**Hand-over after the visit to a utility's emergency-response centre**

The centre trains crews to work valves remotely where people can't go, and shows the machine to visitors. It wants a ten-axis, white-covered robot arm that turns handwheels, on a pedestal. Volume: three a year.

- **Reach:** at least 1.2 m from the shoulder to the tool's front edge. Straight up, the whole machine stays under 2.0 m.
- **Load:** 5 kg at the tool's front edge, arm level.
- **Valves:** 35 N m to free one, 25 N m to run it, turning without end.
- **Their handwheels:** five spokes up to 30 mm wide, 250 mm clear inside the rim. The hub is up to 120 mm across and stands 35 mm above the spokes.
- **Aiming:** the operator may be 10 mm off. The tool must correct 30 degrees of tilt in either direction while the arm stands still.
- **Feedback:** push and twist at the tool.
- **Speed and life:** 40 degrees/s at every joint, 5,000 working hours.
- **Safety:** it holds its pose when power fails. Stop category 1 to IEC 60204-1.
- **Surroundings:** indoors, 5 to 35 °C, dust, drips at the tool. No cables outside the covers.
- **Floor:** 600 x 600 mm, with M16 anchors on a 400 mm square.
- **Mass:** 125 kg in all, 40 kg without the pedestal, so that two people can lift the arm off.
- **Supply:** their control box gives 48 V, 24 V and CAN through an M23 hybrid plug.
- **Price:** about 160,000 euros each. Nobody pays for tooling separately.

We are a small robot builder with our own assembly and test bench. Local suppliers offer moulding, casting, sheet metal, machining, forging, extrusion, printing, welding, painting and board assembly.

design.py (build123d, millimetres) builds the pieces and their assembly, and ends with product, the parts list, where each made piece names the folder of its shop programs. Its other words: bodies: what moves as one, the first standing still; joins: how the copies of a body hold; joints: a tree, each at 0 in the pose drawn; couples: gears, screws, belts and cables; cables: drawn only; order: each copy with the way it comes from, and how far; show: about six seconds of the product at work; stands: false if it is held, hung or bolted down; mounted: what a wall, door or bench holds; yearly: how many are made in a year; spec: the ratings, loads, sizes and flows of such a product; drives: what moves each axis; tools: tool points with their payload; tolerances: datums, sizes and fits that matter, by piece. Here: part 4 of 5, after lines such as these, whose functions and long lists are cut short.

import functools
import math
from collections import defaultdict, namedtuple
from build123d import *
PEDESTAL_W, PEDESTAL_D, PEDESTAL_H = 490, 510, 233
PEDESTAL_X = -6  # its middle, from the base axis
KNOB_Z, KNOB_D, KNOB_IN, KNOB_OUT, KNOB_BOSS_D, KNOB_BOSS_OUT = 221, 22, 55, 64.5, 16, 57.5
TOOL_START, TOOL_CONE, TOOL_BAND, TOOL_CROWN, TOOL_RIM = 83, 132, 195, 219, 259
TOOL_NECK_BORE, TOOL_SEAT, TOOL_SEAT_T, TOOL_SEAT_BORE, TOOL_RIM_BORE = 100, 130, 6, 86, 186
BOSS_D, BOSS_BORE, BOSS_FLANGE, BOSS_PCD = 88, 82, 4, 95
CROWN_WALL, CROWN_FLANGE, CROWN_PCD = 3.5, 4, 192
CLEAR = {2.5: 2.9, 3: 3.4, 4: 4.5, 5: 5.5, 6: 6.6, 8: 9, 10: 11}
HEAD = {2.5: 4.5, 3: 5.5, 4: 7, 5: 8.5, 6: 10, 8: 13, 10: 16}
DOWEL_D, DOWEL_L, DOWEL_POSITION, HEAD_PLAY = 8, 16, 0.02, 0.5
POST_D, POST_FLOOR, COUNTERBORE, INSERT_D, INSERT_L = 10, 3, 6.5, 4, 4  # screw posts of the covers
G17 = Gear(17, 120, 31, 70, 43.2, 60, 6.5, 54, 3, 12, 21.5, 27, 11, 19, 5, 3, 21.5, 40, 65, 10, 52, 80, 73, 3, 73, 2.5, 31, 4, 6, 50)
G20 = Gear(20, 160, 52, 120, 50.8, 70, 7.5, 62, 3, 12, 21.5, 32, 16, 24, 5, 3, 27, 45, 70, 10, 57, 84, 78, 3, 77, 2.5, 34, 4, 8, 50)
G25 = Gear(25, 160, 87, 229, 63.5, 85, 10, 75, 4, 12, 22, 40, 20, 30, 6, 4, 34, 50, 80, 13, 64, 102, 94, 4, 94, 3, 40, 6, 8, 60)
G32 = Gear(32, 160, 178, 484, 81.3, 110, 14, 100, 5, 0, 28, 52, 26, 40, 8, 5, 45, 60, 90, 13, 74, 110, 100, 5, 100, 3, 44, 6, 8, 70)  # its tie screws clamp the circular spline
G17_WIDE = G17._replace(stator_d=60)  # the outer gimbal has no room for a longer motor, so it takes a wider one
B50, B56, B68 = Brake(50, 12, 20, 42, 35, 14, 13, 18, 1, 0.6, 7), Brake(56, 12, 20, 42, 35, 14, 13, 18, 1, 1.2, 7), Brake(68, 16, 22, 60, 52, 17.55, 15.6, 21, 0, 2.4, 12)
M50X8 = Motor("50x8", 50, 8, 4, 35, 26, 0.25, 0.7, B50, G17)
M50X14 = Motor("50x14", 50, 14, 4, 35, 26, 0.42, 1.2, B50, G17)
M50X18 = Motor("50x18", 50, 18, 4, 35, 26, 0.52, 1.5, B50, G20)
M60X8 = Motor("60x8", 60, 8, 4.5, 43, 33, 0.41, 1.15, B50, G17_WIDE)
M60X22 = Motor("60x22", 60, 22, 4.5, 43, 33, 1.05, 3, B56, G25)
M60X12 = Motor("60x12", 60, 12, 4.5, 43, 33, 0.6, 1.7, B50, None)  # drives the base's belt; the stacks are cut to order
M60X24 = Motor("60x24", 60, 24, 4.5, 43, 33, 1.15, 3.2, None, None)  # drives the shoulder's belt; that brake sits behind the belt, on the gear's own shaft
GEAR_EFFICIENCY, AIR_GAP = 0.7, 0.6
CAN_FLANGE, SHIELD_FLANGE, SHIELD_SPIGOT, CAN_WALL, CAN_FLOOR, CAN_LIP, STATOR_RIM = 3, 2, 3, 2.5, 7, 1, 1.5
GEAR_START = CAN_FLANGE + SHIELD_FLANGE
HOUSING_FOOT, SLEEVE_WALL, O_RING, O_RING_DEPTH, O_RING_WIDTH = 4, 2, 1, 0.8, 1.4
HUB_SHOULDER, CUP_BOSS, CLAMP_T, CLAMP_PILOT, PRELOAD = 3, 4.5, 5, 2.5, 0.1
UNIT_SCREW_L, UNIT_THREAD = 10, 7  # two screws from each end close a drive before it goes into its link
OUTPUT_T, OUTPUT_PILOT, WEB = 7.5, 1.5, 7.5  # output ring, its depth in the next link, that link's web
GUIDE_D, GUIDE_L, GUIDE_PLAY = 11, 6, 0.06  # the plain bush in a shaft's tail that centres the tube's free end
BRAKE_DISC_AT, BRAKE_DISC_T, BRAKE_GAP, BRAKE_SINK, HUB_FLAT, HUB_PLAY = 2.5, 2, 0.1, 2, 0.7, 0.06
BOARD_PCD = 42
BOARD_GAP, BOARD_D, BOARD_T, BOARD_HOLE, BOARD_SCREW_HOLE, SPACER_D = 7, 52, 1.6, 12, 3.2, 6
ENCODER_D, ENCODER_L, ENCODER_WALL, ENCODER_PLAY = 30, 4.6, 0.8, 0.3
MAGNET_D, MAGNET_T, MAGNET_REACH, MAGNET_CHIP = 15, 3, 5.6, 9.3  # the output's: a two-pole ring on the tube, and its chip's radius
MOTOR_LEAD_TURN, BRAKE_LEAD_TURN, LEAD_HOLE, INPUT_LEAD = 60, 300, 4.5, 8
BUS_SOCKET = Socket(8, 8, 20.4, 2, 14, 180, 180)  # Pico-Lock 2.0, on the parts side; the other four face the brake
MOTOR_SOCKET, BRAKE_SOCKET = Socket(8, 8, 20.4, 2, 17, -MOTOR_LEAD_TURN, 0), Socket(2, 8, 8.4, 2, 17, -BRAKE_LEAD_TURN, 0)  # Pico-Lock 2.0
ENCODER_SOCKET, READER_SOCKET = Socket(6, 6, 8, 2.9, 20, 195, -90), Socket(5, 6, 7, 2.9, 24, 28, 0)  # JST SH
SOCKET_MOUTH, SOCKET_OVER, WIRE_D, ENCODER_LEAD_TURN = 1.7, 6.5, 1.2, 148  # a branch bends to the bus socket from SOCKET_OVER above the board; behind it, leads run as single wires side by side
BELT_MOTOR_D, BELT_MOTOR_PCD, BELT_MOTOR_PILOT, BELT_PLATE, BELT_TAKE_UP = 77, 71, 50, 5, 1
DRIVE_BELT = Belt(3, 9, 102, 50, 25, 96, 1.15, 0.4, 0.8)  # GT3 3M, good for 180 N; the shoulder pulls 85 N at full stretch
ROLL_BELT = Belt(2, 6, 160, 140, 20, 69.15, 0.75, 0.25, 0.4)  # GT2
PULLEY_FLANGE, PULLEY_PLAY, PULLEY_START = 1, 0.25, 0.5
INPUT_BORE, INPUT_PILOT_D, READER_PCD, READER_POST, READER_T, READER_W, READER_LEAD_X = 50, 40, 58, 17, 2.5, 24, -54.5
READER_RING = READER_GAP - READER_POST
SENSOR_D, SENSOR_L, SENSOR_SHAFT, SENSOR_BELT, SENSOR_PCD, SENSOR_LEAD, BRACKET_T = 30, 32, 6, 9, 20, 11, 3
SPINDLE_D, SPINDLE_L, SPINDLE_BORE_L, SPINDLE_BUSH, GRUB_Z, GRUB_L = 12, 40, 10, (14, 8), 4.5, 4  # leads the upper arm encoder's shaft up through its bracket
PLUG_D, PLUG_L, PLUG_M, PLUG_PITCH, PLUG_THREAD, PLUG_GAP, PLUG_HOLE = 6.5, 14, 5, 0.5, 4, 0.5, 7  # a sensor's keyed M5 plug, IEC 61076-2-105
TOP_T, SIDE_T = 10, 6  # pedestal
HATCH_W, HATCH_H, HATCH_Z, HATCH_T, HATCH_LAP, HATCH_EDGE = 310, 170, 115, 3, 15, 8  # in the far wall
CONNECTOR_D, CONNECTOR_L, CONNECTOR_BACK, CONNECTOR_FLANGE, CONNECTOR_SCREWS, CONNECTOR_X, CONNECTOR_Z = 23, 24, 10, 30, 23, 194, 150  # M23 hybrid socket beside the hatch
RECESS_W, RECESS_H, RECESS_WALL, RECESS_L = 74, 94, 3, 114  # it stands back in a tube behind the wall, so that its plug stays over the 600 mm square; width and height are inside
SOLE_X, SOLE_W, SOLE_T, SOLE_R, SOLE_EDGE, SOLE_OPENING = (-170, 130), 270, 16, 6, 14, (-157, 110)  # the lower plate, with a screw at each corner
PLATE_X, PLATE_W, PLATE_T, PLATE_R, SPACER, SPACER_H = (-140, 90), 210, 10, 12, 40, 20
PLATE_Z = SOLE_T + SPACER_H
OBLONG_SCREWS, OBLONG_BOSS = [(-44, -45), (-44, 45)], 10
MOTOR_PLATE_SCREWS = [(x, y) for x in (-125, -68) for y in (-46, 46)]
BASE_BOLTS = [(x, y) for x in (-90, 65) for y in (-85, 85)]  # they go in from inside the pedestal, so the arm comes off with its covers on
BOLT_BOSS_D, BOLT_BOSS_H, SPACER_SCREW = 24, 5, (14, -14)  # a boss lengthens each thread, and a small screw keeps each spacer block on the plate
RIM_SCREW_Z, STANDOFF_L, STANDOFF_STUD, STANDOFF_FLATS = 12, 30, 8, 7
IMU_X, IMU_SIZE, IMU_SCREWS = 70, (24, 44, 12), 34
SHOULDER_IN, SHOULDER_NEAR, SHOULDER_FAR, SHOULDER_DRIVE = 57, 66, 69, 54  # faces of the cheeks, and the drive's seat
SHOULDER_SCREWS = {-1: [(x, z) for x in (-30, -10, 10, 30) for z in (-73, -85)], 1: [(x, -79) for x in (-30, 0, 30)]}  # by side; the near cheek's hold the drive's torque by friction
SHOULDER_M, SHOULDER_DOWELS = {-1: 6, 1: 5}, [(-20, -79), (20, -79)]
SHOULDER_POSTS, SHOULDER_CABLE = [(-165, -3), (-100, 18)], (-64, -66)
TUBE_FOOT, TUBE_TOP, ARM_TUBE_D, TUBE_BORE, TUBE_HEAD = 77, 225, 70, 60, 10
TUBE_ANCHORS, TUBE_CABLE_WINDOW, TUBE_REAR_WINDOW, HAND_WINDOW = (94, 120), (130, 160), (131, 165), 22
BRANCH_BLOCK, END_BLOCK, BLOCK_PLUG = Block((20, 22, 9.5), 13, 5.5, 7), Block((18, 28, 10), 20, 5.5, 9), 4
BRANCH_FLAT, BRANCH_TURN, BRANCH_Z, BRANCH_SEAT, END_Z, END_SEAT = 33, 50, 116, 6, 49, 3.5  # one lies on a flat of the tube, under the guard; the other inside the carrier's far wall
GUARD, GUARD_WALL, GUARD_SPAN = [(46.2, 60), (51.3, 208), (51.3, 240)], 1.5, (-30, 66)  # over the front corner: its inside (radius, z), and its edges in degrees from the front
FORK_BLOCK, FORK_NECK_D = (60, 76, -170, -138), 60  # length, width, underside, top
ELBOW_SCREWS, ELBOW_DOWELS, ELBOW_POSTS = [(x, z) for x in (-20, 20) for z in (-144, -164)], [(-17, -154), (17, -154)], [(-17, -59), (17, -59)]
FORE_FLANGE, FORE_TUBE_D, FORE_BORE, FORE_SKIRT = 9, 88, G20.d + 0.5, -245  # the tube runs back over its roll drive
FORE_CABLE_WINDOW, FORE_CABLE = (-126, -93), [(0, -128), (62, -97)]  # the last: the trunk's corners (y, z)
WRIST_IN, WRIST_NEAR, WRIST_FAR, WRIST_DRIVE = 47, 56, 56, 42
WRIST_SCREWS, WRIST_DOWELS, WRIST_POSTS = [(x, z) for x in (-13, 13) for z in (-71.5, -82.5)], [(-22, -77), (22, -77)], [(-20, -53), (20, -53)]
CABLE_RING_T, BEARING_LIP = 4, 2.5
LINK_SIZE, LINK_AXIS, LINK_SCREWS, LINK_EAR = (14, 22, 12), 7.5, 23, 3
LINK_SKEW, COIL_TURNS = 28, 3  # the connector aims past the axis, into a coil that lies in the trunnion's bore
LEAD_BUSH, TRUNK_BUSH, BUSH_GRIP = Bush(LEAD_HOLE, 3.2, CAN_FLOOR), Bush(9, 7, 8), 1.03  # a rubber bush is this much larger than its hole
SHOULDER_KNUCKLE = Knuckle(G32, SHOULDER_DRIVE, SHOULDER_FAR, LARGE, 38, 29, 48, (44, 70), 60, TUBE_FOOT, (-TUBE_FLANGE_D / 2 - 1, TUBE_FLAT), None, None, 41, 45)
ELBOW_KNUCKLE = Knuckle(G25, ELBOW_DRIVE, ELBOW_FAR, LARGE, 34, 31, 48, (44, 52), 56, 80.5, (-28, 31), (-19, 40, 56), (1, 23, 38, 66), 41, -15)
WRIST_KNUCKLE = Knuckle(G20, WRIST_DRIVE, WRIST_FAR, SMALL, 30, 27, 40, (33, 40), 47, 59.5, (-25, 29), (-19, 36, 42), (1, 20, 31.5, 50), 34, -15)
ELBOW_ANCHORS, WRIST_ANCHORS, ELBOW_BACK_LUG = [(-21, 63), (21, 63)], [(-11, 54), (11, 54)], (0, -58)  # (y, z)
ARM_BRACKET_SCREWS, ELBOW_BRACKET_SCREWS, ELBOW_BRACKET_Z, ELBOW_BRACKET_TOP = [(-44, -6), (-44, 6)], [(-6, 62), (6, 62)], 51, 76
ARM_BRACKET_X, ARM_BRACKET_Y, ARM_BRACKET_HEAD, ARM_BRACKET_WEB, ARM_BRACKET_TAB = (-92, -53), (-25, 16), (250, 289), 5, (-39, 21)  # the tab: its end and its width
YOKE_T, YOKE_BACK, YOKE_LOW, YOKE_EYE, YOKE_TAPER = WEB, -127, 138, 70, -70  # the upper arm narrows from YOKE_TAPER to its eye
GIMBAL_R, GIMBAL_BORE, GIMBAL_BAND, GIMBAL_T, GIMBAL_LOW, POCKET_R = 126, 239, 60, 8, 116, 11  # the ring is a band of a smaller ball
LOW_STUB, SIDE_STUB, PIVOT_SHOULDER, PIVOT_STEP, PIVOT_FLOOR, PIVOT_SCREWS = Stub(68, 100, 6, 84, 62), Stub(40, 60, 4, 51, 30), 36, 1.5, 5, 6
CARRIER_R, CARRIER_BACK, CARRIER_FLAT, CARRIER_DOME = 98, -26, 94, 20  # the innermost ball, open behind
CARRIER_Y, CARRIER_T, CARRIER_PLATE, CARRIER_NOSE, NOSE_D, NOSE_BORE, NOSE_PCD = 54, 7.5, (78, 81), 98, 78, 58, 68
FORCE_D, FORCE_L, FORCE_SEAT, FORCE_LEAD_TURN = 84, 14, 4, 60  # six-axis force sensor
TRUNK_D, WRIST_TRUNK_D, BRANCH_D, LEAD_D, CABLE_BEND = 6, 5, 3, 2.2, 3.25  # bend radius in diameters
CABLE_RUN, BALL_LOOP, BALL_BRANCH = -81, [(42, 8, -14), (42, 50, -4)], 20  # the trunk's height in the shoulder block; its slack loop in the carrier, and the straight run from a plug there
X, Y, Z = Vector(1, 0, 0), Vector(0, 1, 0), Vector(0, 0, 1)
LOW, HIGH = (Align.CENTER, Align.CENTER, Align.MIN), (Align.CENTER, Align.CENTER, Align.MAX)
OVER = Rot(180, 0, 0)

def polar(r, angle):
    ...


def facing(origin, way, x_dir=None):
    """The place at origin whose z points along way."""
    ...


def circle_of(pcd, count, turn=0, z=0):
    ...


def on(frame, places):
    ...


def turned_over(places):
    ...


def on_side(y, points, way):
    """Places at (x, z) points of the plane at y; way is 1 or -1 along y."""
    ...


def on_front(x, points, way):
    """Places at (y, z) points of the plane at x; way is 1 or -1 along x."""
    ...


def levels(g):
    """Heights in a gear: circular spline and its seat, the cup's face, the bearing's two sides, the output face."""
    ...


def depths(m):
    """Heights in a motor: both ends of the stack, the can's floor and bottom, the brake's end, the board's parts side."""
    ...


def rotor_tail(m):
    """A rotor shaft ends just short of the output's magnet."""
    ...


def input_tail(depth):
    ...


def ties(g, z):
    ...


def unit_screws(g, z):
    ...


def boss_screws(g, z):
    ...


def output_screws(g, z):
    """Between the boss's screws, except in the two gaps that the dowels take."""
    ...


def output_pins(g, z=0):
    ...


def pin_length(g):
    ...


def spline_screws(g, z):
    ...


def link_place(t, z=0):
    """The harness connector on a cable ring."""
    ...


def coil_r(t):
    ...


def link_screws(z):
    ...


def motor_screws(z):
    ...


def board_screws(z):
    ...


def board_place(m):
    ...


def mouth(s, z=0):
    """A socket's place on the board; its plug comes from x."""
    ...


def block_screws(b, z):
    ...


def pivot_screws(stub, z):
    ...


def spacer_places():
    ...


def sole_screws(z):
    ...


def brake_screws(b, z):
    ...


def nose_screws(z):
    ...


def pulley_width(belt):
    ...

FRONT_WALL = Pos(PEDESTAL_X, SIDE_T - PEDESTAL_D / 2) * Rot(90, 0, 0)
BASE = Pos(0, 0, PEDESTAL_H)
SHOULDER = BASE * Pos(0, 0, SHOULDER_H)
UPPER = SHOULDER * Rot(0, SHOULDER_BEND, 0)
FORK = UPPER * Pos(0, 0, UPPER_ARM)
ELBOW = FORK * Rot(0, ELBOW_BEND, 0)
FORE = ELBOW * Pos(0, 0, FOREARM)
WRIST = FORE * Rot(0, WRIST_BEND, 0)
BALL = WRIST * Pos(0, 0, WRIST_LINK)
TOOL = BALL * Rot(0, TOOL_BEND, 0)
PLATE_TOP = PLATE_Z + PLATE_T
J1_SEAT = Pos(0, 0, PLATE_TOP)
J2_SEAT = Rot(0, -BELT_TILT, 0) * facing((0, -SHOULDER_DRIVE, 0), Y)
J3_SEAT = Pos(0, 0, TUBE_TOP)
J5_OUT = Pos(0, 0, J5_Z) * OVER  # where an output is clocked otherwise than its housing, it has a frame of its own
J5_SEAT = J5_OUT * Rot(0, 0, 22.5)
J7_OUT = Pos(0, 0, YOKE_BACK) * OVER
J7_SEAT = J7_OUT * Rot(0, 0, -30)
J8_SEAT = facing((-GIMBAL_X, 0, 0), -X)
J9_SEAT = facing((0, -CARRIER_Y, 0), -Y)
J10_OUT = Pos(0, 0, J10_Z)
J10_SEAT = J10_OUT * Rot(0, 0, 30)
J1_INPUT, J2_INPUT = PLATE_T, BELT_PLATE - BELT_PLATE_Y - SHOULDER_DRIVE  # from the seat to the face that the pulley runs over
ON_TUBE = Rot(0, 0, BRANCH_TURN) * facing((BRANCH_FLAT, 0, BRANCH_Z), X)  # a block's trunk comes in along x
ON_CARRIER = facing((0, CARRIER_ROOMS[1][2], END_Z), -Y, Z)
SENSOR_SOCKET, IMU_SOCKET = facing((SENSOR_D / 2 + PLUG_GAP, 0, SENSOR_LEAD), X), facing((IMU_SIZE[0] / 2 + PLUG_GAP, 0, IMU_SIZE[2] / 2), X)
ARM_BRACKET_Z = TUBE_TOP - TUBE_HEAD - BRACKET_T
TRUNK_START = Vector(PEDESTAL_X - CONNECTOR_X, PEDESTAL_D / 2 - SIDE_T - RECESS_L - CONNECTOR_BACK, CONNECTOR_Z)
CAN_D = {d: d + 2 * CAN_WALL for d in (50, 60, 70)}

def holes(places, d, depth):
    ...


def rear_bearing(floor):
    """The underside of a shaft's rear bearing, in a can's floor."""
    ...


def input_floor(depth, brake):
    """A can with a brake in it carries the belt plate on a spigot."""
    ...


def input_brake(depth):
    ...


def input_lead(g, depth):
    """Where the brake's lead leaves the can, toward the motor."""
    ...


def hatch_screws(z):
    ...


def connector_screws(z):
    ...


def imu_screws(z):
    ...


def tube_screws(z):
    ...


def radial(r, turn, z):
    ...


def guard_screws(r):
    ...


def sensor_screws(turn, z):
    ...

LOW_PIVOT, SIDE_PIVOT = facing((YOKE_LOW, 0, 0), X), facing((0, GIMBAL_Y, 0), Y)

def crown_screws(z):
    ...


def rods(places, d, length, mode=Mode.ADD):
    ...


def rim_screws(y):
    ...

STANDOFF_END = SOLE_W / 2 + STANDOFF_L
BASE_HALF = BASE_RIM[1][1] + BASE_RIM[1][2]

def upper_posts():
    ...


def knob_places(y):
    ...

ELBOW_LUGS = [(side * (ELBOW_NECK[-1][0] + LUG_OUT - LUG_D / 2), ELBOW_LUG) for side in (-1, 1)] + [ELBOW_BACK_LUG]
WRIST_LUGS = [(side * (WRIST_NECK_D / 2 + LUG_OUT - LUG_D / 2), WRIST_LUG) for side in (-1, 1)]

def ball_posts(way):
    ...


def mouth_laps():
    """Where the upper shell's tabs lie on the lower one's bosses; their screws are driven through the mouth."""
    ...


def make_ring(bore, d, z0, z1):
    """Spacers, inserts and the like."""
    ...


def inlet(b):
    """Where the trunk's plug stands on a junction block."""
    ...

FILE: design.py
def outlets(b):
    """The same for the three plugs that lead on: in the branch block's other end, and on the end block's top."""
    return [facing((b.size[0] / 2, k * b.outlets, b.axis), X) if b is BRANCH_BLOCK else Pos(0, k * b.outlets, b.size[2]) for k in (-1, 0, 1)]


def make_block(b):
    """The branch block passes the trunk on, and is screwed down from above; the end block is screwed from behind."""
    left, middle, right = outlets(b)
    with BuildPart() as block:
        Box(*b.size, align=LOW)
        chamfer(block.faces().sort_by(Axis.Z)[-1].edges().filter_by(Axis.X), 1.5)
        rods([left, middle, right], BRANCH_D + 2, BLOCK_PLUG)
        rods([inlet(b), middle] if b is BRANCH_BLOCK else [inlet(b)], TRUNK_D + 1.5, BLOCK_PLUG)
        if b is BRANCH_BLOCK:
            holes(block_screws(b, BRANCH_SEAT), CLEAR[3], BRANCH_SEAT)
            holes(block_screws(b, b.size[2]), HEAD[3] + HEAD_PLAY, b.size[2] - BRANCH_SEAT)
        else:
            holes(turned_over(block_screws(b, 0)), 3, 6)
    return block.part


def make_bush(b):
    return make_ring(b.bore, b.hole * BUSH_GRIP, -b.length, 0)


def make_standoff():
    with BuildPart() as standoff:
        with BuildSketch():
            RegularPolygon(STANDOFF_FLATS / 2, 6, major_radius=False)
        extrude(amount=STANDOFF_L)
        rods([OVER], 4, STANDOFF_STUD)
        holes([Pos(0, 0, STANDOFF_L)], 4, STANDOFF_STUD)
    return standoff.part


# ======================================================================================================== how it goes together
PLACES, BODIES = defaultdict(list), defaultdict(list)
JOINS, JOINTS, COUPLES, DRIVES, CABLES = [], [], [], [], []
SIDE_ROOM, BRANCH_START, PLUG_STRAIGHT, BESIDE = 18, 8, 8, 4.5  # BESIDE: a branch from the trunk that it runs along


def point(frame, at=(0, 0, 0)):
    return (frame * Pos(*at)).position


def heading(frame, way):
    return point(frame, way) - point(frame)


def put(piece, body, *places):
    """Places copies of a piece on a body, and gives their names."""
    first = len(PLACES[piece]) + 1
    PLACES[piece] += places
    names = [f"{piece}-{first + k}" for k in range(len(places))]
    BODIES[body] += names
    return names


def latest(piece):
    return [f"{piece}-{len(PLACES[piece])}"]


def join(names, to, how):
    JOINS.extend([name, to[0], how] for name in names)


def step(names, frame=None, way=Z, travel=0):
    return [{"put": names, **({"from": heading(frame, way), "travel": travel} if frame else {})}]


def group(name, steps, frame, way, travel):
    """Is built aside, then put in."""
    return [{"group": name, "steps": steps}, *step([f"@{name}"], frame, way, travel)]


def swung_in(name, steps, frame, *moves):
    return [{"group": name, "steps": steps}, {"put": [f"@{name}"], "path": [heading(frame, move) for move in moves]}]


def screws(m, length, body, places, beside=False, way=()):
    """With beside, something stands over them: each is brought over its hole from the side, then driven in. A way leads on from over the holes to the open."""
    names, out = put(f"Screw M{m}x{length}", body, *places), heading(places[0], Z) * (length + 1)
    if not beside:
        return [{"put": names, "path": [out, *way]}] if way else step(names, places[0], Z, length + 1)
    middle = sum(map(point, places), Vector()) / len(places)
    return [{"put": [name], "path": [out, (point(place) - middle).normalized() * SIDE_ROOM]} for name, place in zip(names, places)]


def hinge(name, fixed, moves, frame, way, limits=None, pose=0):
    JOINTS.append({"name": name, "type": "hinge", "on": fixed, "moves": moves, "at": point(frame), "axis": heading(frame, way), **({"range": [limit - pose for limit in limits]} if limits else {})})


def cable(d, *legs):
    """Runs from corner to corner with bends; a leg is a body, a frame and corners in it."""
    corners = [(body, point(frame, at)) for body, frame, *points in legs for at in points]
    ways = [(b - a).normalized() for (_, a), (_, b) in zip(corners, corners[1:])]
    through = [[*corners[0], ways[0]]]
    for (body, at), before, after in zip(corners[1:], ways, ways[1:] + ways[-1:]):
        half, r = math.radians(before.get_angle(after) / 2), CABLE_BEND * d
        middle = [(at + (after - before).normalized() * (r / math.cos(half) - r), (before + after).normalized())] if half > math.radians(50) else []
        for spot, way in ((at - before * r * math.tan(half), before), *middle, (at + after * r * math.tan(half), after)):
            if (spot - through[-1][1]).length > 2:
                through.append([body, spot, way])
    through[-1] = [*corners[-1], ways[-1]]
    CABLES.append({"d": d, "finish": "black rubber", "through": through})


def bush(name, body, place, wall):
    """A rubber bush, pushed into its hole in the wall."""
    sleeve_in = put(name, body, place)
    join(sleeve_in, wall, "press")
    return sleeve_in


def lead_bush(body, place, wall):
    return step(bush("Lead bush", body, place, wall), place, Z, LEAD_BUSH.length + 1)


def trunk_bush(k, link, body, knuckle):
    """Goes in from the next link's side."""
    place = link * Pos(coil_r(k.trunnion), k.cable_y, k.window[2] if k.window else k.slope[0])
    return step(bush("Trunk bush", body, place, knuckle), link, Z, 2 * TRUNK_BUSH.length)


def bearing(name, place, housing, housing_body, journal, journal_body, outside="press", inside="press"):
    """A ring that is neither pressed nor bonded slides."""
    outer, inner = put(f"{name} outer ring", housing_body, place), put(f"{name} inner ring", journal_body, place)
    for ring, seat, how in ((outer, housing, outside), (inner, journal, inside)):
        if how:
            join(ring, seat, how)
    return outer + inner


def rotor_in_bearings(can, shield, axle, seat, floor, fixed, rotor):
    """The rear bearing locates a shaft, and the front one slides in the shield."""
    return (bearing("Shaft bearing", seat * Pos(0, 0, rear_bearing(floor)), can, fixed, axle, rotor),
            bearing("Shaft bearing", seat * Pos(0, 0, CAN_FLANGE), shield, fixed, axle, rotor, outside=None))


def build_gear(g, seat, out, fixed, output, tube_name):
    """Output bearing, seals, flexspline, circular spline and wire tube in their housing."""
    z, n = levels(g), g.size
    housing, clamp = put(f"Gear housing {n}", fixed, seat), put(f"Clamp ring {n}", fixed, seat)
    hub, ring, cup = put(f"Hub {n}", output, out), put(f"Output ring {n}", output, out), put(f"Flexspline {n}", output, out)
    rollers = bearing(f"Roller bearing {n}", seat, housing, fixed, hub, output)
    seal, tube, v_ring = put(f"Lip seal {n}", fixed, seat), put(tube_name, output, out), put("Tube seal", output, out * Pos(0, 0, z.seat))
    pins = put(f"Pin {g.pin_d}x{pin_length(g)}", output, *on(out, output_pins(g, z.cup - CUP_BOSS)))
    join(seal, clamp, "press")
    join(pins, hub, "press")
    join(tube, hub, "glue")
    join(v_ring, tube, "press")
    steps = [
        *step(hub), *step(pins, seat, Z, 25), *step(rollers, seat, Z, 30), *step(housing, seat, -Z, 65), *step(ring, seat, Z, 20), *step(clamp, seat, Z, 20),
        *screws(g.unit_m, UNIT_SCREW_L, fixed, on(seat, unit_screws(g, z.top + CLAMP_T - g.unit_m))), *step(seal, seat, Z, 20),
        *step(cup, seat, -Z, 55), *screws(g.boss_m, 16 if g.boss_m > 5 else 12, output, on(out, turned_over(boss_screws(g, z.cup - CUP_BOSS)))),
        *step(put(f"Circular spline {n}", fixed, seat), seat, -Z, 25)]
    if g.spline_screws:
        steps += [
            *screws(g.spline_m, 4 * g.spline_m, fixed, on(seat, turned_over(spline_screws(g, z.spline)))),
            *step(put(f"O-ring {n}", fixed, seat * Pos(0, 0, GEAR_START + O_RING_DEPTH / 2)), seat, -Z, 5)]
    return [*steps, *step(tube, seat, Z, 170), *step(v_ring, seat, -Z, 120)], cup, tube


def close_drive(g, seat, fixed):
    """Two screws hold can and shield to the housing."""
    return screws(g.unit_m, UNIT_SCREW_L if g.spline_screws else 30, fixed, on(seat, turned_over(unit_screws(g, 0))))


def build_brake(b, place, spin, fixed, rotor, axle):
    """Gives the hub, and the steps of the brake and its own three screws."""
    hub = put(f"Brake hub {b.d}", rotor, spin)
    join(hub, axle, "glue")
    return hub, [
        *step(put(f"Brake {b.d}", fixed, place) + put(f"Brake disc {b.d}", rotor, spin), place, -Z, 20),
        *screws(3, b.length + 4, fixed, on(place, turned_over(brake_screws(b, BRAKE_SINK - b.length))))]


def tube_guide(rotor, place, axle):
    guide = put("Tube guide", rotor, place)
    join(guide, axle, "press")
    return step(guide, place, -Z, GUIDE_L + 1)


def into(s, body, board, start=None):
    """The last leg of a lead, into a socket on the board's back."""
    return body, board * mouth(s, -max(s.height, LEAD_D) / 2), *([(start, 0, 0)] if start else []), (0, 0, 0)


def build_motor(m, name, seat, spin, fixed, rotor):
    """Frameless motor, brake and encoder in their can. Each has a lead with a plug for the board."""
    z, g = depths(m), m.gear
    can, shield = put(f"Motor can {m.name}", fixed, seat), put("Shield 17x60" if g is G17_WIDE else f"Shield {g.size}" if g else "Belt motor shield", fixed, seat)
    stator, windings = put(f"Stator {m.name}", fixed, seat), put(f"Windings {m.name}", fixed, seat)
    axle, magnets = put(f"Rotor shaft {m.name}", rotor, spin), put(f"Rotor {m.name}", rotor, spin)
    rear, front = rotor_in_bearings(can, shield, axle, seat, z.floor, fixed, rotor)
    encoder, code = put("Motor encoder", fixed, seat * Pos(0, 0, z.brake)), put("Code disc", rotor, spin * Pos(0, 0, z.brake))
    join(stator, can, "glue")
    join(magnets + code, axle, "glue")
    turning = [*step(axle), *step(magnets, seat, -Z, 55), *(tube_guide(rotor, spin * Pos(0, 0, rotor_tail(m)), axle) if g else [])]
    steps = [
        *step(can), *lead_bush(fixed, seat * Pos(*polar(BOARD_PCD / 2, MOTOR_LEAD_TURN), z.floor), can), *step(stator + windings, seat, Z, 40),
        *(step(rear, seat, -Z, 10) if m.brake else step(rear, seat, Z, 45)), *group(f"{name} rotor", turning, seat, Z, 60), *step(front, seat, Z, 25), *step(shield, seat, Z, 25)]
    cable(BRANCH_D, (fixed, seat, *((*polar(BOARD_PCD / 2, MOTOR_LEAD_TURN), height) for height in (z.stack - m.overhang, z.brake))))
    board, level = seat * board_place(m), ENCODER_L / 2 - BOARD_GAP
    for s in (MOTOR_SOCKET, BRAKE_SOCKET)[:1 + bool(m.brake)]:
        cable(WIRE_D, (fixed, board, *((*polar(BOARD_PCD / 2, s.turn), height) for height in (-BOARD_GAP, -s.height / 2))), into(s, fixed, board))
    cable(WIRE_D, (fixed, board, *((*polar(r, ENCODER_LEAD_TURN), level) for r in (ENCODER_D / 2, BOARD_PCD / 2))), into(ENCODER_SOCKET, fixed, board, 2 * CABLE_BEND))
    if m.brake:
        hub, brake = build_brake(m.brake, seat * Pos(0, 0, z.bottom), spin * Pos(0, 0, z.bottom), fixed, rotor, axle)
        steps += [*step(hub, seat, -Z, 20), *brake]
    join(encoder, latest(f"Brake {m.brake.d}") if m.brake else can, "glue")
    return [*steps, *step(encoder + code, seat, -Z, 10)], axle, stator + magnets


def build_board(m, seat, fixed):
    """Its three screws hold only board and cap: with them out it lifts far enough to be unplugged, and the brake stays closed."""
    place, behind = seat * board_place(m), {"Motor": MOTOR_SOCKET, "Brake": BRAKE_SOCKET, "Encoder": ENCODER_SOCKET, "Reader": READER_SOCKET}
    board, bus = put("Servo board", fixed, place), put("Bus socket", fixed, place * mouth(BUS_SOCKET, BOARD_T))
    sockets = [put(f"{name} socket", fixed, place * mouth(s) * OVER)[0] for name, s in behind.items()]
    join(bus + sockets, board, "solder")
    cap = f"Drive cap {m.brake.d}" if m.gear else "Base motor cap" if m.brake else "Shoulder motor cap"
    length = 30 if m.brake else 16
    return [
        *step(put("Board spacer", fixed, *on(seat, board_screws(depths(m).brake - BOARD_GAP))), place, Z, 10),
        *group(board[0].lower(), [*step(board), *step(bus, place, Z, 10), *step(sockets, place, -Z, 10)], place, Z, 10), *step(put(cap, fixed, place), place, Z, 30),
        *step(put(f"Board screw {length}", fixed, *on(place, board_screws(BOARD_T + POST_FLOOR))), place, Z, length + 2)]


def to_socket(m, seat, body, start=None):
    """The last leg of a branch: over the board's middle, and into its socket."""
    z = depths(m).board
    return body, seat, *([(0, 0, z - SOCKET_OVER - start)] if start else []), (0, 0, z - SOCKET_OVER), (-BUS_SOCKET.r, 0, z - SOCKET_MOUTH)


def rate(name, g, m, motor, speed, belt_ratio=1.0):
    gain = g.ratio * belt_ratio * GEAR_EFFICIENCY
    DRIVES.append({"joint": name, "by": motor, "rated": min(g.rated, int(m.rated * gain)), "peak": min(g.peak, int(m.peak * gain)), "speed": speed, "brake": True})


def mesh(name, g, spin, fixed, rotor, axle, cup):
    """The wave generator on its shaft, and how it turns the joint."""
    joint = next(j for j in JOINTS if j["name"] == name)
    generator = put(f"Wave generator {g.size}", rotor, spin)
    join(generator, axle, "press")
    hinge(rotor, fixed, rotor, spin, Z)
    sense = round(joint["axis"].dot(heading(spin, Z))) * (-1 if joint["on"] == fixed else 1)
    COUPLES.append({"follows": rotor, "drive": name, "ratio": sense * g.ratio, "between": generator + cup, "unit": True})
    return step(generator, spin, Z, 15)


def tie_down(g, seat, fixed, thickness, beside=False):
    """One ring of screws draws link, can, shield, housing and clamp ring together."""
    length = 5 * int((thickness + levels(g).top + CLAMP_T) / 5)
    return screws(g.tie_m, length, fixed, on(seat, turned_over(ties(g, -thickness))), beside)


def bolt_on(g, out, output):
    return screws(g.out_m, 30 if g.out_m > 4 else 25, output, on(out, output_screws(g, levels(g).out + WEB)))


def direct_drive(name, m, seat, out, fixed, output, thickness, speed, beside=False):
    """A drive with its motor in line, closed on the bench, then put into its link and tied down."""
    g, rotor = m.gear, f"{name} rotor"
    gear, cup, tube = build_gear(g, seat, out, fixed, output, f"Wire tube {m.name}")
    motor, axle, by = build_motor(m, name, seat, seat, fixed, rotor)
    magnet = put("Output magnet", output, out * Pos(0, 0, depths(m).brake - MAGNET_REACH))
    join(magnet, tube, "glue")
    rate(name, g, m, by, speed)
    steps = [
        *gear, *group(f"{name} motor", motor + mesh(name, g, seat, fixed, rotor, axle, cup), seat, -Z, 85), *close_drive(g, seat, fixed),
        *step(magnet, seat, -Z, 10), *build_board(m, seat, fixed)]
    return [*group(f"{name} drive", steps, seat, Z, 75), *tie_down(g, seat, fixed, thickness, beside)]


def belt_between(belt, name, place, body, follows, drive, small, large):
    """An endless belt. An encoder's is hung round its joint before the next link goes on, and only laid on its pulleys at this step"""
    loop = put(name, body, place)
    COUPLES.append({"follows": follows, "drive": drive, "between": small + large, "belt": loop[0]})
    return [{"put": loop, "in_place": "wound"}]


def build_input(name, g, seat, fixed, depth, brake):
    """A belt-driven gear's shaft in its can. Gives the steps and the shaft."""
    inlet, floor = f"{name} input", input_floor(depth, brake)
    can, shield, axle = put(f"Input can {g.size}", fixed, seat), put(f"Shield {g.size}", fixed, seat), put(f"Input shaft {g.size}", inlet, seat)
    rear, front = rotor_in_bearings(can, shield, axle, seat, floor, fixed, inlet)
    steps, turning = [*step(can), *step(rear, seat, Z, depth + 5)], [*step(axle), *tube_guide(inlet, seat * Pos(0, 0, input_tail(depth)), axle)]
    if brake:
        hub, fitted = build_brake(brake, seat * input_brake(depth), seat * input_brake(depth) * Rot(0, 0, -90), fixed, inlet, axle)
        steps += [*fitted, *lead_bush(fixed, seat * input_lead(g, depth), can)]
        turning += step(hub, seat, -Z, 45)
    return [*steps, *group(f"{name} input shaft", turning, seat, Z, depth + 20), *step(front, seat, Z, 25), *step(shield, seat, Z, 25)], axle


def brake_lead(g, m, seat, mount, body, depth):
    """From the brake in an input can, out through its wall, round the motor and through its cap to the board's socket."""
    start, level, gap = LEAD_D - B68.d / 2 + 7, input_lead(g, depth).position.Z, depths(m).brake - BOARD_GAP / 2
    cable(LEAD_D, (body, seat, (start, 0, level - INPUT_LEAD), (start, 0, level), (-CAN_D[g.stator_d] / 2 - INPUT_LEAD, 0, level)),
          (body, mount, (*polar(BOARD_D / 2 + 14, 115), gap), *((*polar(BOARD_D / 2 + 10, turn), gap) for turn in (160, 210, 260))),
          into(BRAKE_SOCKET, body, mount * board_place(m), BOARD_D / 2 + 12 - BRAKE_SOCKET.r))


def belt_drive(name, g, m, seat, out, fixed, output, plate, thickness, depth, turn, speed):
    """A gear with an input shaft, and its motor beside it on the plate. Gives the steps of the gear, the motor, and the belt and encoder, and the motor's place."""
    rotor, inlet, face = f"{name} rotor", f"{name} input", seat * Pos(0, 0, -depth)
    run = face * Pos(0, 0, -PULLEY_START - pulley_width(DRIVE_BELT) / 2)
    gear, cup, tube = build_gear(g, seat, out, fixed, output, f"Encoder tube {g.size}")
    inner, axle = build_input(name, g, seat, fixed, depth, None if m.brake else B68)
    gear += [*group(inlet, inner + mesh(name, g, seat, fixed, inlet, axle, cup), seat, -Z, depth + 45), *close_drive(g, seat, fixed)]
    gear = [*group(f"{name} gear", gear, seat, Z, depth + 25), *tie_down(g, seat, fixed, thickness)]

    spin = face * Pos(-DRIVE_BELT.centres, 0, BELT_PLATE + GEAR_START) * OVER
    mount = spin * Rot(0, 0, turn)
    motor, motor_axle, by = build_motor(m, name, mount, spin, fixed, rotor)
    hinge(rotor, fixed, rotor, spin, -Z)
    rate(name, g, m, by, speed, DRIVE_BELT.large / DRIVE_BELT.small)
    if not m.brake:
        brake_lead(g, m, seat, mount, fixed, depth)
    motor = [
        *step(plate), *lead_bush(fixed, face * Pos(READER_LEAD_X, 0) * OVER, plate),
        *group(f"{name} motor", motor + build_board(m, mount, fixed), spin, -Z, 30), *screws(3, 12, fixed, on(spin, motor_screws(GEAR_START + BELT_PLATE)))]

    large, small = put("Gear pulley", inlet, run), put("Motor pulley", rotor, run * Pos(-DRIVE_BELT.centres, 0))
    ring = put("Output encoder ring", output, out * Pos(0, 0, READER_RING - depth))
    join(large, axle, "glue")
    join(small, motor_axle, "glue")
    join(ring, tube, "glue")
    feet, lead, board = circle_of(READER_PCD, 2, 90, -READER_POST), -READER_POST - READER_T / 2, depths(m).board + BOARD_T + READER_SOCKET.height / 2
    plug = (turn - READER_SOCKET.turn + 180) % 360 - 180  # the reader's lead runs round the cap to its socket
    cable(LEAD_D, (fixed, face, (-READER_W / 2, 0, lead), (-READER_PCD / 2, 0, lead), (READER_LEAD_X, 0, -BELT_PLATE)),
          (fixed, spin, (READER_LEAD_X + DRIVE_BELT.centres, 0, board), *((*polar(BOARD_D / 2 + 11, share * plug), board) for share in (0.33, 0.67))),
          into(READER_SOCKET, fixed, mount * board_place(m), BOARD_D / 2 + 12 - READER_SOCKET.r))
    belt = [
        *step(large + small, seat, -Z, 20), *belt_between(DRIVE_BELT, "Drive belt", run, fixed, rotor, inlet, small, large), *step(ring, seat, -Z, 10),
        *step(put("Reader spacer", fixed, *on(face, feet)), seat, -Z, 20), *step(put("Encoder reader", fixed, face * Pos(0, 0, -READER_POST)), seat, -Z, 10),
        *screws(3, 25 if depth == PLATE_T else 25 + BELT_PLATE, fixed, on(face * Pos(0, 0, -READER_T), turned_over(feet)))]
    return gear, motor, belt, mount


def sensor_plug(body, socket):
    return step(put("Sensor plug", body, socket), socket, Z, PLUG_THREAD + 1)


def from_plug(body, place, length, straight):
    """The first leg of a lead: out of a plug of that length."""
    return body, place, (0, 0, length), (0, 0, length + straight)


def to_plug(*words):
    body, place, end, start = from_plug(*words)
    return body, place, start, end

def roll_encoder(name, link, x, z, turn, fixed, collar_on, collar_body, bracket=()):
    """An absolute encoder beside a roll joint. Gives the collar pulley, the encoder's steps and its belt's. With the steps of a bracket, a spindle leads up through that to the pulley."""
    rise = SENSOR_L + SENSOR_BELT + SPINDLE_L * bool(bracket)
    body, place, run = f"{name} encoder", link * Pos(x, 0, z) * Rot(0, 0, turn), link * Pos(0, 0, z + rise) * Rot(0, 0, 180 * (x > 0))
    spin = run * Pos(-ROLL_BELT.centres, 0)
    collar, axle, pinion = put("Collar pulley", collar_body, run), put("Absolute encoder shaft", body, spin * Pos(0, 0, -rise)), put("Encoder pulley", body, spin)
    steps = step(put("Absolute encoder", fixed, place) + axle)
    if bracket:
        foot = spin * Pos(0, 0, -SPINDLE_L - pulley_width(ROLL_BELT) / 2)
        axle, grub = put("Encoder spindle", body, foot), foot * radial((SENSOR_SHAFT - 1) / 2 + GRUB_L, 0, GRUB_Z)
        steps += [*bracket, *step(axle, link, Z, SPINDLE_L + 5), *step(put("Set screw", body, grub), grub, Z, 20)]
    join(collar, collar_on, "glue")
    join(pinion, axle, "glue")
    hinge(body, fixed, body, place, Z)
    steps += [*step(pinion, link, Z, 15), *sensor_plug(fixed, place * SENSOR_SOCKET)]
    return collar, steps, belt_between(ROLL_BELT, "Encoder belt", run, fixed, body, name, pinion, collar)


def dowels(link, body, half, points, into):
    steps = []
    for side in (-1, 1):
        pins = put("Dowel", body, *on(link, on_side(side * (half - DOWEL_L / 2), points, side)))
        join(pins, into, "press")
        steps += step(pins, link, Y * side, 10)
    return steps


def with_inserts(name, shell, body, posts, link, way, travel):
    inserts = put("Insert", body, *turned_over(posts))
    join(inserts, shell, "press")
    return group(name, [*step(shell), *step(inserts, link, -way, INSERT_L + 1)], link, way, travel)


def near_shell(name, link, body, points, inner, outer):
    """Goes on over the drive, and is screwed from the cheek's inner side."""
    return [
        *with_inserts(name.lower(), put(name, body, link), body, on(link, on_side(-outer, points, -1)), link, -Y, 130),
        *screws(3, 10, body, on(link, on_side(-inner - POST_FLOOR, points, 1)))]


def far_side(name, link, body, cheek, k, trunnion, trunnion_body, points):
    """Bearing, cable ring and harness connector on the far cheek, and the shell over them."""
    t, face = k.trunnion, ring_face(link, k)
    connector = face * link_place(t, CABLE_RING_T)
    return [
        *step(bearing(f"Trunnion bearing {t.d}", face, cheek, body, trunnion, trunnion_body, "glue", None), link, Y, 15), *step(put(f"Cable ring {t.d}", body, face), link, Y, 10),
        *screws(3, 12, body, on(face, circle_of(t.ring_pcd, 6, z=CABLE_RING_T))),
        *step(put("Harness connector", body, connector), link, Y, 15), *screws(3, 12, body, on(connector, link_screws(LINK_EAR))),
        *step(put(name, body, link), link, Y, 100), *screws(3, 8, body, on(link, on_side(k.far + POST_FLOOR, points, 1)))]


def ring_face(link, k):
    return link * facing((0, k.far, 0), Y) * Rot(0, 0, k.link_turn)


def link_axis(link, k):
    """In the middle of a harness connector; its wires run along y."""
    return ring_face(link, k) * link_place(k.trunnion, CABLE_RING_T + LINK_AXIS) * Rot(0, 0, LINK_SKEW)


def to_link(body, link, k):
    """The leg of the trunk that ends at a harness connector."""
    return body, link_axis(link, k), (0, LINK_SIZE[1] / 2 + 10, 0), (0, LINK_SIZE[1] / 2, 0)


def coil(body, link, next_body, k, bend):
    """The legs from a harness connector round the joint's axis, inward turn by turn, to the knuckle's bush. As the joint turns, the coil winds or unwinds by a tenth."""
    r, high, quarters = coil_r(k.trunnion), k.far + CABLE_RING_T + LINK_AXIS, 4 * COIL_TURNS
    first = k.link_turn + LINK_SKEW
    sweep = (90 * quarters + first - bend) / quarters
    corners = [(*polar(r / math.cos(math.radians(sweep / 2)), first - sweep * (n + 0.5)), high + (k.cable_y - high) * n / (quarters - 1)) for n in range(quarters)]
    axis = link * facing((0, 0, 0), Y)
    return (body, link_axis(link, k), (0, -LINK_SIZE[1] / 2, 0)), (body, axis, *corners[:quarters // 2]), (next_body, axis, *corners[quarters // 2:])


def barrel_shells(name, link, body, k, anchors, lugs):
    return [
        *step(put(f"{name} lower shell", body, link), link, X, 100), *screws(3, 8, body, on(link, on_front(k.half + POST_FLOOR, anchors, 1))),
        *with_inserts(f"{body} upper shell", put(f"{name} upper shell", body, link), body, on(link, on_front(0, lugs, -1)), link, -X, 70),
        *screws(3, 8, body, on(link, on_front(POST_FLOOR, lugs, 1)))]


def build_pedestal():
    side = facing((PEDESTAL_X + SIDE_T - PEDESTAL_W / 2, 0, 0), -X, -Y)
    about = Pos(PEDESTAL_X, 0) * Rot(0, 0, 180) * Pos(-PEDESTAL_X, 0)
    floor, top, sides = put("Pedestal floor", "base", Pos(PEDESTAL_X, 0)), put("Pedestal top", "base", BASE), put("Pedestal side", "base", side, about * side)
    front, rear = put("Pedestal front", "base", FRONT_WALL), put("Pedestal rear", "base", about * FRONT_WALL)
    for plate in (floor, top):
        join(front + rear + sides, plate, "weld")
    for wall in (front, rear):
        join(sides, wall, "weld")
    hatch = about * FRONT_WALL * Pos(0, HATCH_Z, SIDE_T)
    recess = about * FRONT_WALL * Pos(CONNECTOR_X, CONNECTOR_Z)
    socket = recess * Pos(0, 0, -RECESS_L)
    tube, end = put("Socket tube", "base", recess), put("Socket plate", "base", socket)
    join(tube, rear, "weld")
    join(end, tube, "weld")
    rear_wall = [*step(rear), *step(tube, recess, -Z, 10), *step(end, recess, -Z, 10)]
    return (
        [*step(floor), *step(sides, BASE, Z, 30), *step(front, BASE, -Y, 10), *group("pedestal rear", rear_wall, BASE, Y, 130), *step(top, BASE, Z, 10)],
        [*step(put("Connector", "base", socket), socket, Z, RECESS_L + 20), *screws(3, 8, "base", on(socket, connector_screws(3))),
         *step(put("Pedestal hatch", "base", hatch), hatch, Z, 15), *screws(4, 8, "base", on(hatch, hatch_screws(HATCH_T)))])


def build_base():
    """The four bolts, the belt, the motor with its board, the reader and the inertial unit are reached through the hatch, which no cable is tied to."""
    steps, hatch = build_pedestal()
    under = BASE * Pos(0, 0, PLATE_Z) * OVER
    imu = under * Pos(IMU_X, 0)
    gear, motor, belt, mount = belt_drive("base", G25, M60X12, BASE * J1_SEAT, BASE * J1_SEAT, "base", "shoulder", put("Motor plate", "base", under), BELT_PLATE, J1_INPUT, 180, 45)
    plate = [
        *step(put("Base plate", "base", BASE)), *gear, *group("motor plate", motor, under, Z, 75), *screws(4, 10, "base", [under * Pos(*at) for at in MOTOR_PLATE_SCREWS]), *belt,
        *step(put("Inertial unit", "base", imu), imu, Z, 15), *screws(3, 20, "base", on(imu, imu_screws(IMU_SIZE[2]))), *sensor_plug("base", imu * IMU_SOCKET),
        *step(put("Base housing", "base", BASE * J1_SEAT), BASE, Z, 80), *screws(4, 16, "base", [under * Pos(*at) for at in OBLONG_SCREWS]),
        *step(put("Spacer block", "base", *on(BASE * Pos(0, 0, SOLE_T), spacer_places())), BASE, -Z, 30), *screws(4, 16, "base", [BASE * place * Pos(*SPACER_SCREW, PLATE_TOP) for place in spacer_places()])]
    steps += [*step(put("Lower plate", "base", BASE), BASE, Z, 10), *screws(8, 25, "base", on(BASE, sole_screws(SOLE_T)))]
    for k in (0, 1):
        steps += step(put("Standoff", "base", *on(BASE, rim_screws(STANDOFF_END - STANDOFF_L)[k::2])), BASE, Y * (2 * k - 1), 10)
    steps += [
        *group("base plate", plate, BASE, Z, 40), *screws(10, 60, "base", [BASE * Pos(*at, -TOP_T) * OVER for at in BASE_BOLTS], way=(-Z * HATCH_H / 3, Y * PEDESTAL_D)),
        *hatch, *step(put("Base cover", "base", BASE), BASE, Z, 120)]
    for k in (0, 1):
        steps += step(put("Rim screw", "base", *on(BASE, rim_screws(BASE_HALF)[k::2])), BASE, Y * (2 * k - 1), 12)
    behind, sensor = PLATE_X[0] - 12, to_plug("base", imu * IMU_SOCKET, PLUG_L, PLUG_STRAIGHT)
    last, left, right = to_socket(M60X12, mount, "base"), TRUNK_START - X * CONNECTOR_D / 4, TRUNK_START + X * CONNECTOR_D / 4
    cable(BRANCH_D, ("base", Pos(), left, left - Y * 90, (behind, 0, CONNECTOR_Z), (behind, 0, point(mount, last[2]).Z)), last)
    cable(LEAD_D, ("base", Pos(), right, right - Y * 30, (point(*sensor[1:3]).X, 0, CONNECTOR_Z)), sensor)
    return steps


def build_upper_arm():
    """From the shoulder's knuckle to the elbow's block, with its covers."""
    knuckle, block, seat = put("Shoulder knuckle", "upper arm", UPPER), put("Elbow block", "elbow fork", FORK), UPPER * J3_SEAT
    x, z = -ROLL_BELT.centres, ARM_BRACKET_Z + BRACKET_T
    bracket, sensor, tee = put("Arm bracket", "upper arm", UPPER), UPPER * Pos(x, 0, z), UPPER * ON_TUBE
    mounting = [
        *step(bracket, UPPER, X, 50), *screws(3, 10, "upper arm", on(sensor, turned_over(sensor_screws(90, -BRACKET_T)))),
        *step(bush("Spindle bush", "upper arm", UPPER * Pos(x, 0, ARM_BRACKET_HEAD[1]), bracket), UPPER, Z, 10)]
    collar, encoder, belt = roll_encoder("upper arm roll", UPPER, x, z, 90, "upper arm", block, "elbow fork", mounting)
    drive, white = direct_drive("upper arm roll", M60X22, seat, seat, "upper arm", "elbow fork", TUBE_HEAD, 60, beside=True), put("Arm collar", "upper arm", UPPER)
    join(white, latest("Gear housing 25"), "glue")
    steps = [
        *step(put("Upper arm tube", "upper arm", UPPER)), *drive, *step(white, UPPER, Z, 55),
        *group("shoulder knuckle", [*step(knuckle), *trunk_bush(SHOULDER_KNUCKLE, UPPER, "upper arm", knuckle)], UPPER, -Z, 10),
        *screws(5, 25, "upper arm", on(UPPER, turned_over(tube_screws(SHOULDER_KNUCKLE.neck_z)))),
        *group("elbow block", [*step(block), *step(collar, UPPER, -Z, 15), *dowels(FORK, "elbow fork", FORK_BLOCK[1] / 2, ELBOW_DOWELS, block)], UPPER, Z, 15), *bolt_on(G25, seat, "elbow fork"),
        *group("upper arm encoder", encoder, UPPER, -X, 40), *screws(3, 10, "upper arm", [UPPER * Pos(*at, ARM_BRACKET_Z) * OVER for at in ARM_BRACKET_SCREWS]), *belt,
        *step(put("Branch block", "upper arm", tee), tee, Z, 15), *screws(3, 10, "upper arm", on(tee, block_screws(BRANCH_BLOCK, BRANCH_SEAT))),
        *step(put("Cable guard", "upper arm", UPPER), UPPER, Vector(polar(1, sum(GUARD_SPAN) / 2)), 40)]
    for k in (0, 2):
        steps += screws(3, 8, "upper arm", on(UPPER, guard_screws(ARM_TUBE_D / 2 + POST_FLOOR)[k:k + 2]))
    steps += [
        *step(put("Upper arm rear shell", "upper arm", UPPER), UPPER, -X, 110), *screws(3, 8, "upper arm", [UPPER * post * Pos(0, 0, POST_FLOOR) for post in upper_posts()]),
        *step(put("Upper arm front shell", "upper arm", UPPER), UPPER, X, 70)]
    for k, place in enumerate(on(UPPER, knob_places(KNOB_BOSS_OUT))):
        knob, insert, stud = put("Knob", "upper arm", place), put("Knob insert", "upper arm", place * OVER), put("Knob stud", "upper arm", place * Pos(0, 0, INSERT_L))
        join(insert, knob, "press")
        steps += group(f"knob {k + 1}", [*step(knob), *step(insert, place, -Z, 10), *step(stud, place, -Z, 10)], place, Z, 20)
    (to_sensor, _, to_board), under, (*_, end) = on(tee, outlets(BRANCH_BLOCK)), sum(TUBE_REAR_WINDOW) / 2, to_socket(M60X22, seat, "upper arm")
    cable(LEAD_D, from_plug("upper arm", to_sensor, BLOCK_PLUG, 11), ("upper arm", UPPER, (-12, 0, under), (-G25.d / 2, 0, under), (x, SENSOR_D + 6, under + 45)),
          to_plug("upper arm", sensor * Rot(0, 0, 90) * SENSOR_SOCKET, PLUG_L, PLUG_STRAIGHT))
    cable(BRANCH_D, from_plug("upper arm", to_board, BLOCK_PLUG, 11), ("upper arm", UPPER, (10, -BESIDE, under - 2)), ("upper arm", seat, (-4, -BESIDE, end[2] - 1), (end[0], -BESIDE, end[2])))
    return steps, knuckle


def build_shoulder():
    block, near, far = put("Shoulder block", "shoulder", SHOULDER), put("Shoulder drive cheek", "shoulder", SHOULDER), put("Shoulder ring cheek", "shoulder", SHOULDER)
    liners = put("Near horn liner", "shoulder", SHOULDER), put("Far horn liner", "shoulder", SHOULDER)
    join(liners[0], near, "glue")
    join(liners[1], far, "glue")
    seat, out = SHOULDER * J2_SEAT, UPPER * facing((0, -SHOULDER_DRIVE, 0), Y)
    face = seat * Pos(0, 0, -J2_INPUT) * OVER
    gear, motor, belt, mount = belt_drive("shoulder", G32, M60X24, seat, out, "shoulder", "upper arm", put("Belt plate", "shoulder", face), SHOULDER_NEAR - SHOULDER_DRIVE, J2_INPUT, -90, 45)
    drive = [
        *step(near), *step(liners[0], SHOULDER, Y, 20), *gear, *group("belt plate", motor, face, Z, 30),
        *screws(3, 10, "shoulder", on(face, [p for k, p in enumerate(circle_of(READER_PCD, 6, 90)) if k % 3])), *belt]
    arm, knuckle = build_upper_arm()
    (x, z), (_, _, over, end) = SHOULDER_CABLE, to_socket(M60X24, mount, "shoulder")
    cable(BRANCH_D, ("shoulder", SHOULDER, (x + 20, 0, CABLE_RUN), (x, 0, CABLE_RUN), (x, point(mount, over).Y, z)), ("shoulder", mount, (BUS_SOCKET.r, 0, over[2]), over, end))
    return [
        *step(block, SHOULDER, Z, 30), *bolt_on(G25, BASE * J1_SEAT, "shoulder"), *dowels(SHOULDER, "shoulder", SHOULDER_IN, SHOULDER_DOWELS, block),
        *group("shoulder drive cheek", drive, SHOULDER, -Y, 90), *screws(SHOULDER_M[-1], 20, "shoulder", on(SHOULDER, on_side(-SHOULDER_NEAR, SHOULDER_SCREWS[-1], -1))),
        *near_shell("Shoulder near shell", SHOULDER, "shoulder", SHOULDER_POSTS, SHOULDER_IN, SHOULDER_NEAR),
        *group("upper arm", arm, SHOULDER, Y, 130), *bolt_on(G32, out, "upper arm"),
        *group("shoulder ring cheek", [*step(far), *step(liners[1], SHOULDER, -Y, 20)], SHOULDER, Y, 80), *screws(SHOULDER_M[1], 20, "shoulder", on(SHOULDER, on_side(SHOULDER_FAR, SHOULDER_SCREWS[1], 1))),
        *far_side("Shoulder far shell", SHOULDER, "shoulder", far, SHOULDER_KNUCKLE, knuckle, "upper arm", SHOULDER_POSTS)]


def build_forearm():
    """From the elbow's knuckle to the forearm's head, with the elbow's covers."""
    k, seat, out, x, z = ELBOW_KNUCKLE, FORE * J5_SEAT, FORE * J5_OUT, ROLL_BELT.centres, ELBOW_BRACKET_Z
    knuckle, arm = put("Elbow knuckle", "elbow", ELBOW), put("Forearm", "forearm", FORE)
    drive = direct_drive("forearm roll", M50X18, seat, out, "forearm", "elbow", FORE_FLANGE, 90)
    collar, encoder, belt = roll_encoder("forearm roll", ELBOW, x, z, 180, "elbow", latest("Gear housing 20"), "forearm")
    cable(LEAD_D, from_plug("elbow", ELBOW * Pos(x, 0, z) * Rot(0, 0, 180) * SENSOR_SOCKET, PLUG_L, x - SENSOR_D / 2 - PLUG_L - BRANCH_D))
    (*_, over, end), tail = to_socket(M50X18, seat, "forearm"), LINK_SIZE[1] / 2  # the roll drive's branch comes back from the wrist's connector, beside the trunk
    cable(BRANCH_D, ("forearm", link_axis(FORE, WRIST_KNUCKLE), (BESIDE, tail, 0), (BESIDE, tail + 10, 0)), ("forearm", FORE, *((BESIDE, *at) for at in FORE_CABLE[::-1])),
          ("forearm", seat, (0, BESIDE, over[2]), (end[0], BESIDE, end[2])))
    return knuckle, [
        *step(arm), *dowels(FORE, "forearm", WRIST_IN, WRIST_DOWELS, arm), *drive, *step(collar, seat, Z, 25),
        *group("elbow knuckle", [*step(knuckle), *trunk_bush(k, ELBOW, "elbow", knuckle)], seat, Z, 15), *bolt_on(G20, out, "elbow"),
        *step(put("Elbow bracket", "elbow", ELBOW), ELBOW, X, 20), *screws(3, 8, "elbow", on(ELBOW, on_front(k.half + BRACKET_T, ELBOW_BRACKET_SCREWS, 1))),
        *lead_bush("elbow", ELBOW * on_front(k.half + BRACKET_T, [(0, z + SENSOR_LEAD)], 1)[0], ["Elbow bracket-1"]),
        *group("forearm encoder", encoder, ELBOW, X, 40), *screws(3, 10, "elbow", on(ELBOW * Pos(x, 0), turned_over(sensor_screws(180, z - BRACKET_T)))), *belt,
        *barrel_shells("Elbow", ELBOW, "elbow", k, ELBOW_ANCHORS, ELBOW_LUGS)]


def build_wrist():
    """From the wrist's knuckle to the ball's yoke, with the wrist's covers."""
    seat, out, knuckle = BALL * J7_SEAT, BALL * J7_OUT, put("Wrist knuckle", "wrist", WRIST)
    cable(BRANCH_D, to_socket(M50X14, seat, "ball", BRANCH_START))
    drive, tube = direct_drive("ball roll", M50X14, seat, out, "ball", "wrist", YOKE_T, 90), put("Wrist sleeve", "ball", seat)
    join(tube, latest("Gear housing 17"), "glue")
    return knuckle, [
        *step(put("Yoke", "ball", BALL)), *drive, *step(tube, seat, Z, 60),
        *group("wrist knuckle", [*step(knuckle), *trunk_bush(WRIST_KNUCKLE, WRIST, "wrist", knuckle)], seat, Z, 15), *bolt_on(G17, out, "wrist"),
        *barrel_shells("Wrist", WRIST, "wrist", WRIST_KNUCKLE, WRIST_ANCHORS, WRIST_LUGS)]


def build_fork(name, title, link, next_link, body, m, k, speed, inner, near, foot, bolts, size, posts, build_next):
    """A pitch joint: drive cheek and its shell, the next link slid onto the drive, then the ring cheek and its shell."""
    seat, out = (frame * facing((0, -k.seat, 0), Y) for frame in (link, next_link))
    drive = [*step(put(f"{name.title()} drive cheek", body, link)), *direct_drive(name, m, seat, out, body, name, near - k.seat, speed)]
    cheek, (knuckle, steps) = put(f"{name.title()} ring cheek", body, link), build_next()
    aside, head = -BESIDE, -LINK_SIZE[1] / 2  # the branch leaves the connector beside the trunk, and runs through the coil and the drive to its board
    cable(BRANCH_D, (body, link_axis(link, k), (aside, head, 0), (aside, head - 5, 0)), (body, ring_face(link, k), (0, 0, CABLE_RING_T + LINK_AXIS)), to_socket(m, seat, body))
    return [
        *group(f"{name} drive cheek", drive, link, -Y, 90), *screws(size, 4 * size, body, on(link, on_side(-foot, bolts, -1))), *near_shell(f"{title} near shell", link, body, posts, inner, near),
        *group(f"{name} link", steps, link, Y, 120), *bolt_on(m.gear, out, name), *step(cheek, link, Y, 40), *screws(size, 4 * size, body, on(link, on_side(foot, bolts, 1))),
        *far_side(f"{title} far shell", link, body, cheek, k, knuckle, name, posts)]


def build_ball():
    """Gimbal ring, carrier and tool drive, built from the inside out; then the two shells and the cup."""
    ring, carrier, spindle, out = put("Gimbal ring", "gimbal", BALL), put("Carrier", "carrier", TOOL), TOOL * J10_SEAT, TOOL * J10_OUT
    low, side, end = put("Lower pivot", "ball", BALL * LOW_PIVOT), put("Side pivot", "gimbal", BALL * SIDE_PIVOT), TOOL * ON_CARRIER
    band = put("Neck band", "carrier", TOOL)
    join(band, carrier, "glue")
    inner = [
        *step(carrier),
        *group("tool drive and sensor", [*step(put("Force sensor", "carrier", spindle)), *direct_drive("tool", M50X14, spindle, out, "carrier", "cup", FORCE_SEAT, 90)], TOOL, Z, 50),
        *screws(4, 25, "carrier", on(TOOL, turned_over(nose_screws(CARRIER_PLATE[0])))),
        *direct_drive("inner gimbal", M50X8, TOOL * J9_SEAT, BALL * J9_SEAT, "carrier", "gimbal", CARRIER_T, 120, beside=True),
        *step(put("End block", "carrier", end), end, Z, 15), *screws(3, 8, "carrier", on(end, turned_over(block_screws(END_BLOCK, -END_SEAT)))), *step(band, TOOL, Z, 155),
        *step(bearing("Pivot bearing", TOOL * facing((0, CARRIER_FLAT, 0), Y), carrier, "carrier", side, "gimbal", "glue", None), TOOL, Y, 10)]
    gimbal = [
        *step(ring), *direct_drive("outer gimbal", M60X8, BALL * J8_SEAT, BALL * J8_SEAT, "gimbal", "ball", GIMBAL_T, 120, beside=True),
        *step(bearing("Pivot bearing", BALL * facing((GIMBAL_LOW, 0, 0), X), ring, "gimbal", low, "ball", "glue", None), BALL, X, 10),
        *swung_in("carrier", inner, BALL, Y * 7, Z * 90), *bolt_on(G17, BALL * J9_SEAT, "gimbal"),
        *step(side, BALL, Y, 40), *screws(3, 10, "gimbal", on(BALL * SIDE_PIVOT, pivot_screws(SIDE_STUB, SIDE_STUB.thickness)))]
    cup = [
        *step(put("Tool cone", "cup", TOOL)), *step(put("Tool boss", "cup", TOOL), TOOL, Z, 95), *screws(3, 10, "cup", on(TOOL, circle_of(BOSS_PCD, 8, z=TOOL_SEAT + BOSS_FLANGE))),
        *step(put("Tool crown", "cup", TOOL), TOOL, Z, 10), *screws(3, 10, "cup", on(TOOL, crown_screws(TOOL_CROWN + CROWN_FLANGE)))]
    steps = [
        *swung_in("gimbal", gimbal, BALL, X * 7, Z * 90), *bolt_on(G17, BALL * J8_SEAT, "ball"),
        *step(low, BALL, X, 35), *screws(3, 12, "ball", on(BALL * LOW_PIVOT, pivot_screws(LOW_STUB, LOW_STUB.thickness)))]
    lower, inserts = put("Ball lower shell", "ball", BALL), put("Insert", "ball", *on(BALL, mouth_laps()))
    join(inserts, lower, "press")
    shell = [*step(lower), *(item for name, lap in zip(inserts, on(BALL, mouth_laps())) for item in step([name], lap, Z, INSERT_L + 1))]
    for way, closing in ((1, group("ball lower shell", shell, BALL, X, 160)), (-1, step(put("Ball upper shell", "ball", BALL), BALL, -X, 160))):
        posts = [BALL * post * Pos(0, 0, POST_FLOOR) for post in ball_posts(way)]
        steps += [*closing, *screws(3, 8, "ball", posts[:2])]
        for post in posts[2:]:
            steps += screws(3, 8, "ball", [post], way=[heading(post, Z) * 2 * SIDE_ROOM])
    for lap in on(BALL, mouth_laps()):
        steps += screws(3, 8, "ball", [lap * Pos(0, 0, POST_FLOOR)])
    (_, seat, over, plug), lead, (to_gimbal, to_tool, to_sensor) = to_socket(M60X8, BALL * J8_SEAT, "gimbal"), polar(NOSE_PCD / 2, FORCE_LEAD_TURN), on(end, outlets(END_BLOCK))
    cable(BRANCH_D, ("carrier", TOOL, (Vector(BALL_LOOP[0]) + Vector(BALL_LOOP[1])) / 2), ("gimbal", BALL, (0, 18, 9)), ("gimbal", seat, (9, 0, over[2]), plug))
    cable(BRANCH_D, from_plug("carrier", to_gimbal, BLOCK_PLUG, BALL_BRANCH), ("carrier", TOOL, (0, BALL_BRANCH, 0)), to_socket(M50X8, TOOL * J9_SEAT, "carrier"))
    cable(BRANCH_D, from_plug("carrier", to_tool, BLOCK_PLUG, BALL_BRANCH), to_socket(M50X14, spindle, "carrier"))
    cable(LEAD_D, ("carrier", TOOL, (*lead, CARRIER_NOSE), (*lead, CARRIER_PLATE[0] - PLUG_STRAIGHT)), to_plug("carrier", to_sensor, BLOCK_PLUG, PLUG_STRAIGHT))
    return [*steps, *group("cup", cup, TOOL, Z, 100), *bolt_on(G17, out, "cup")]
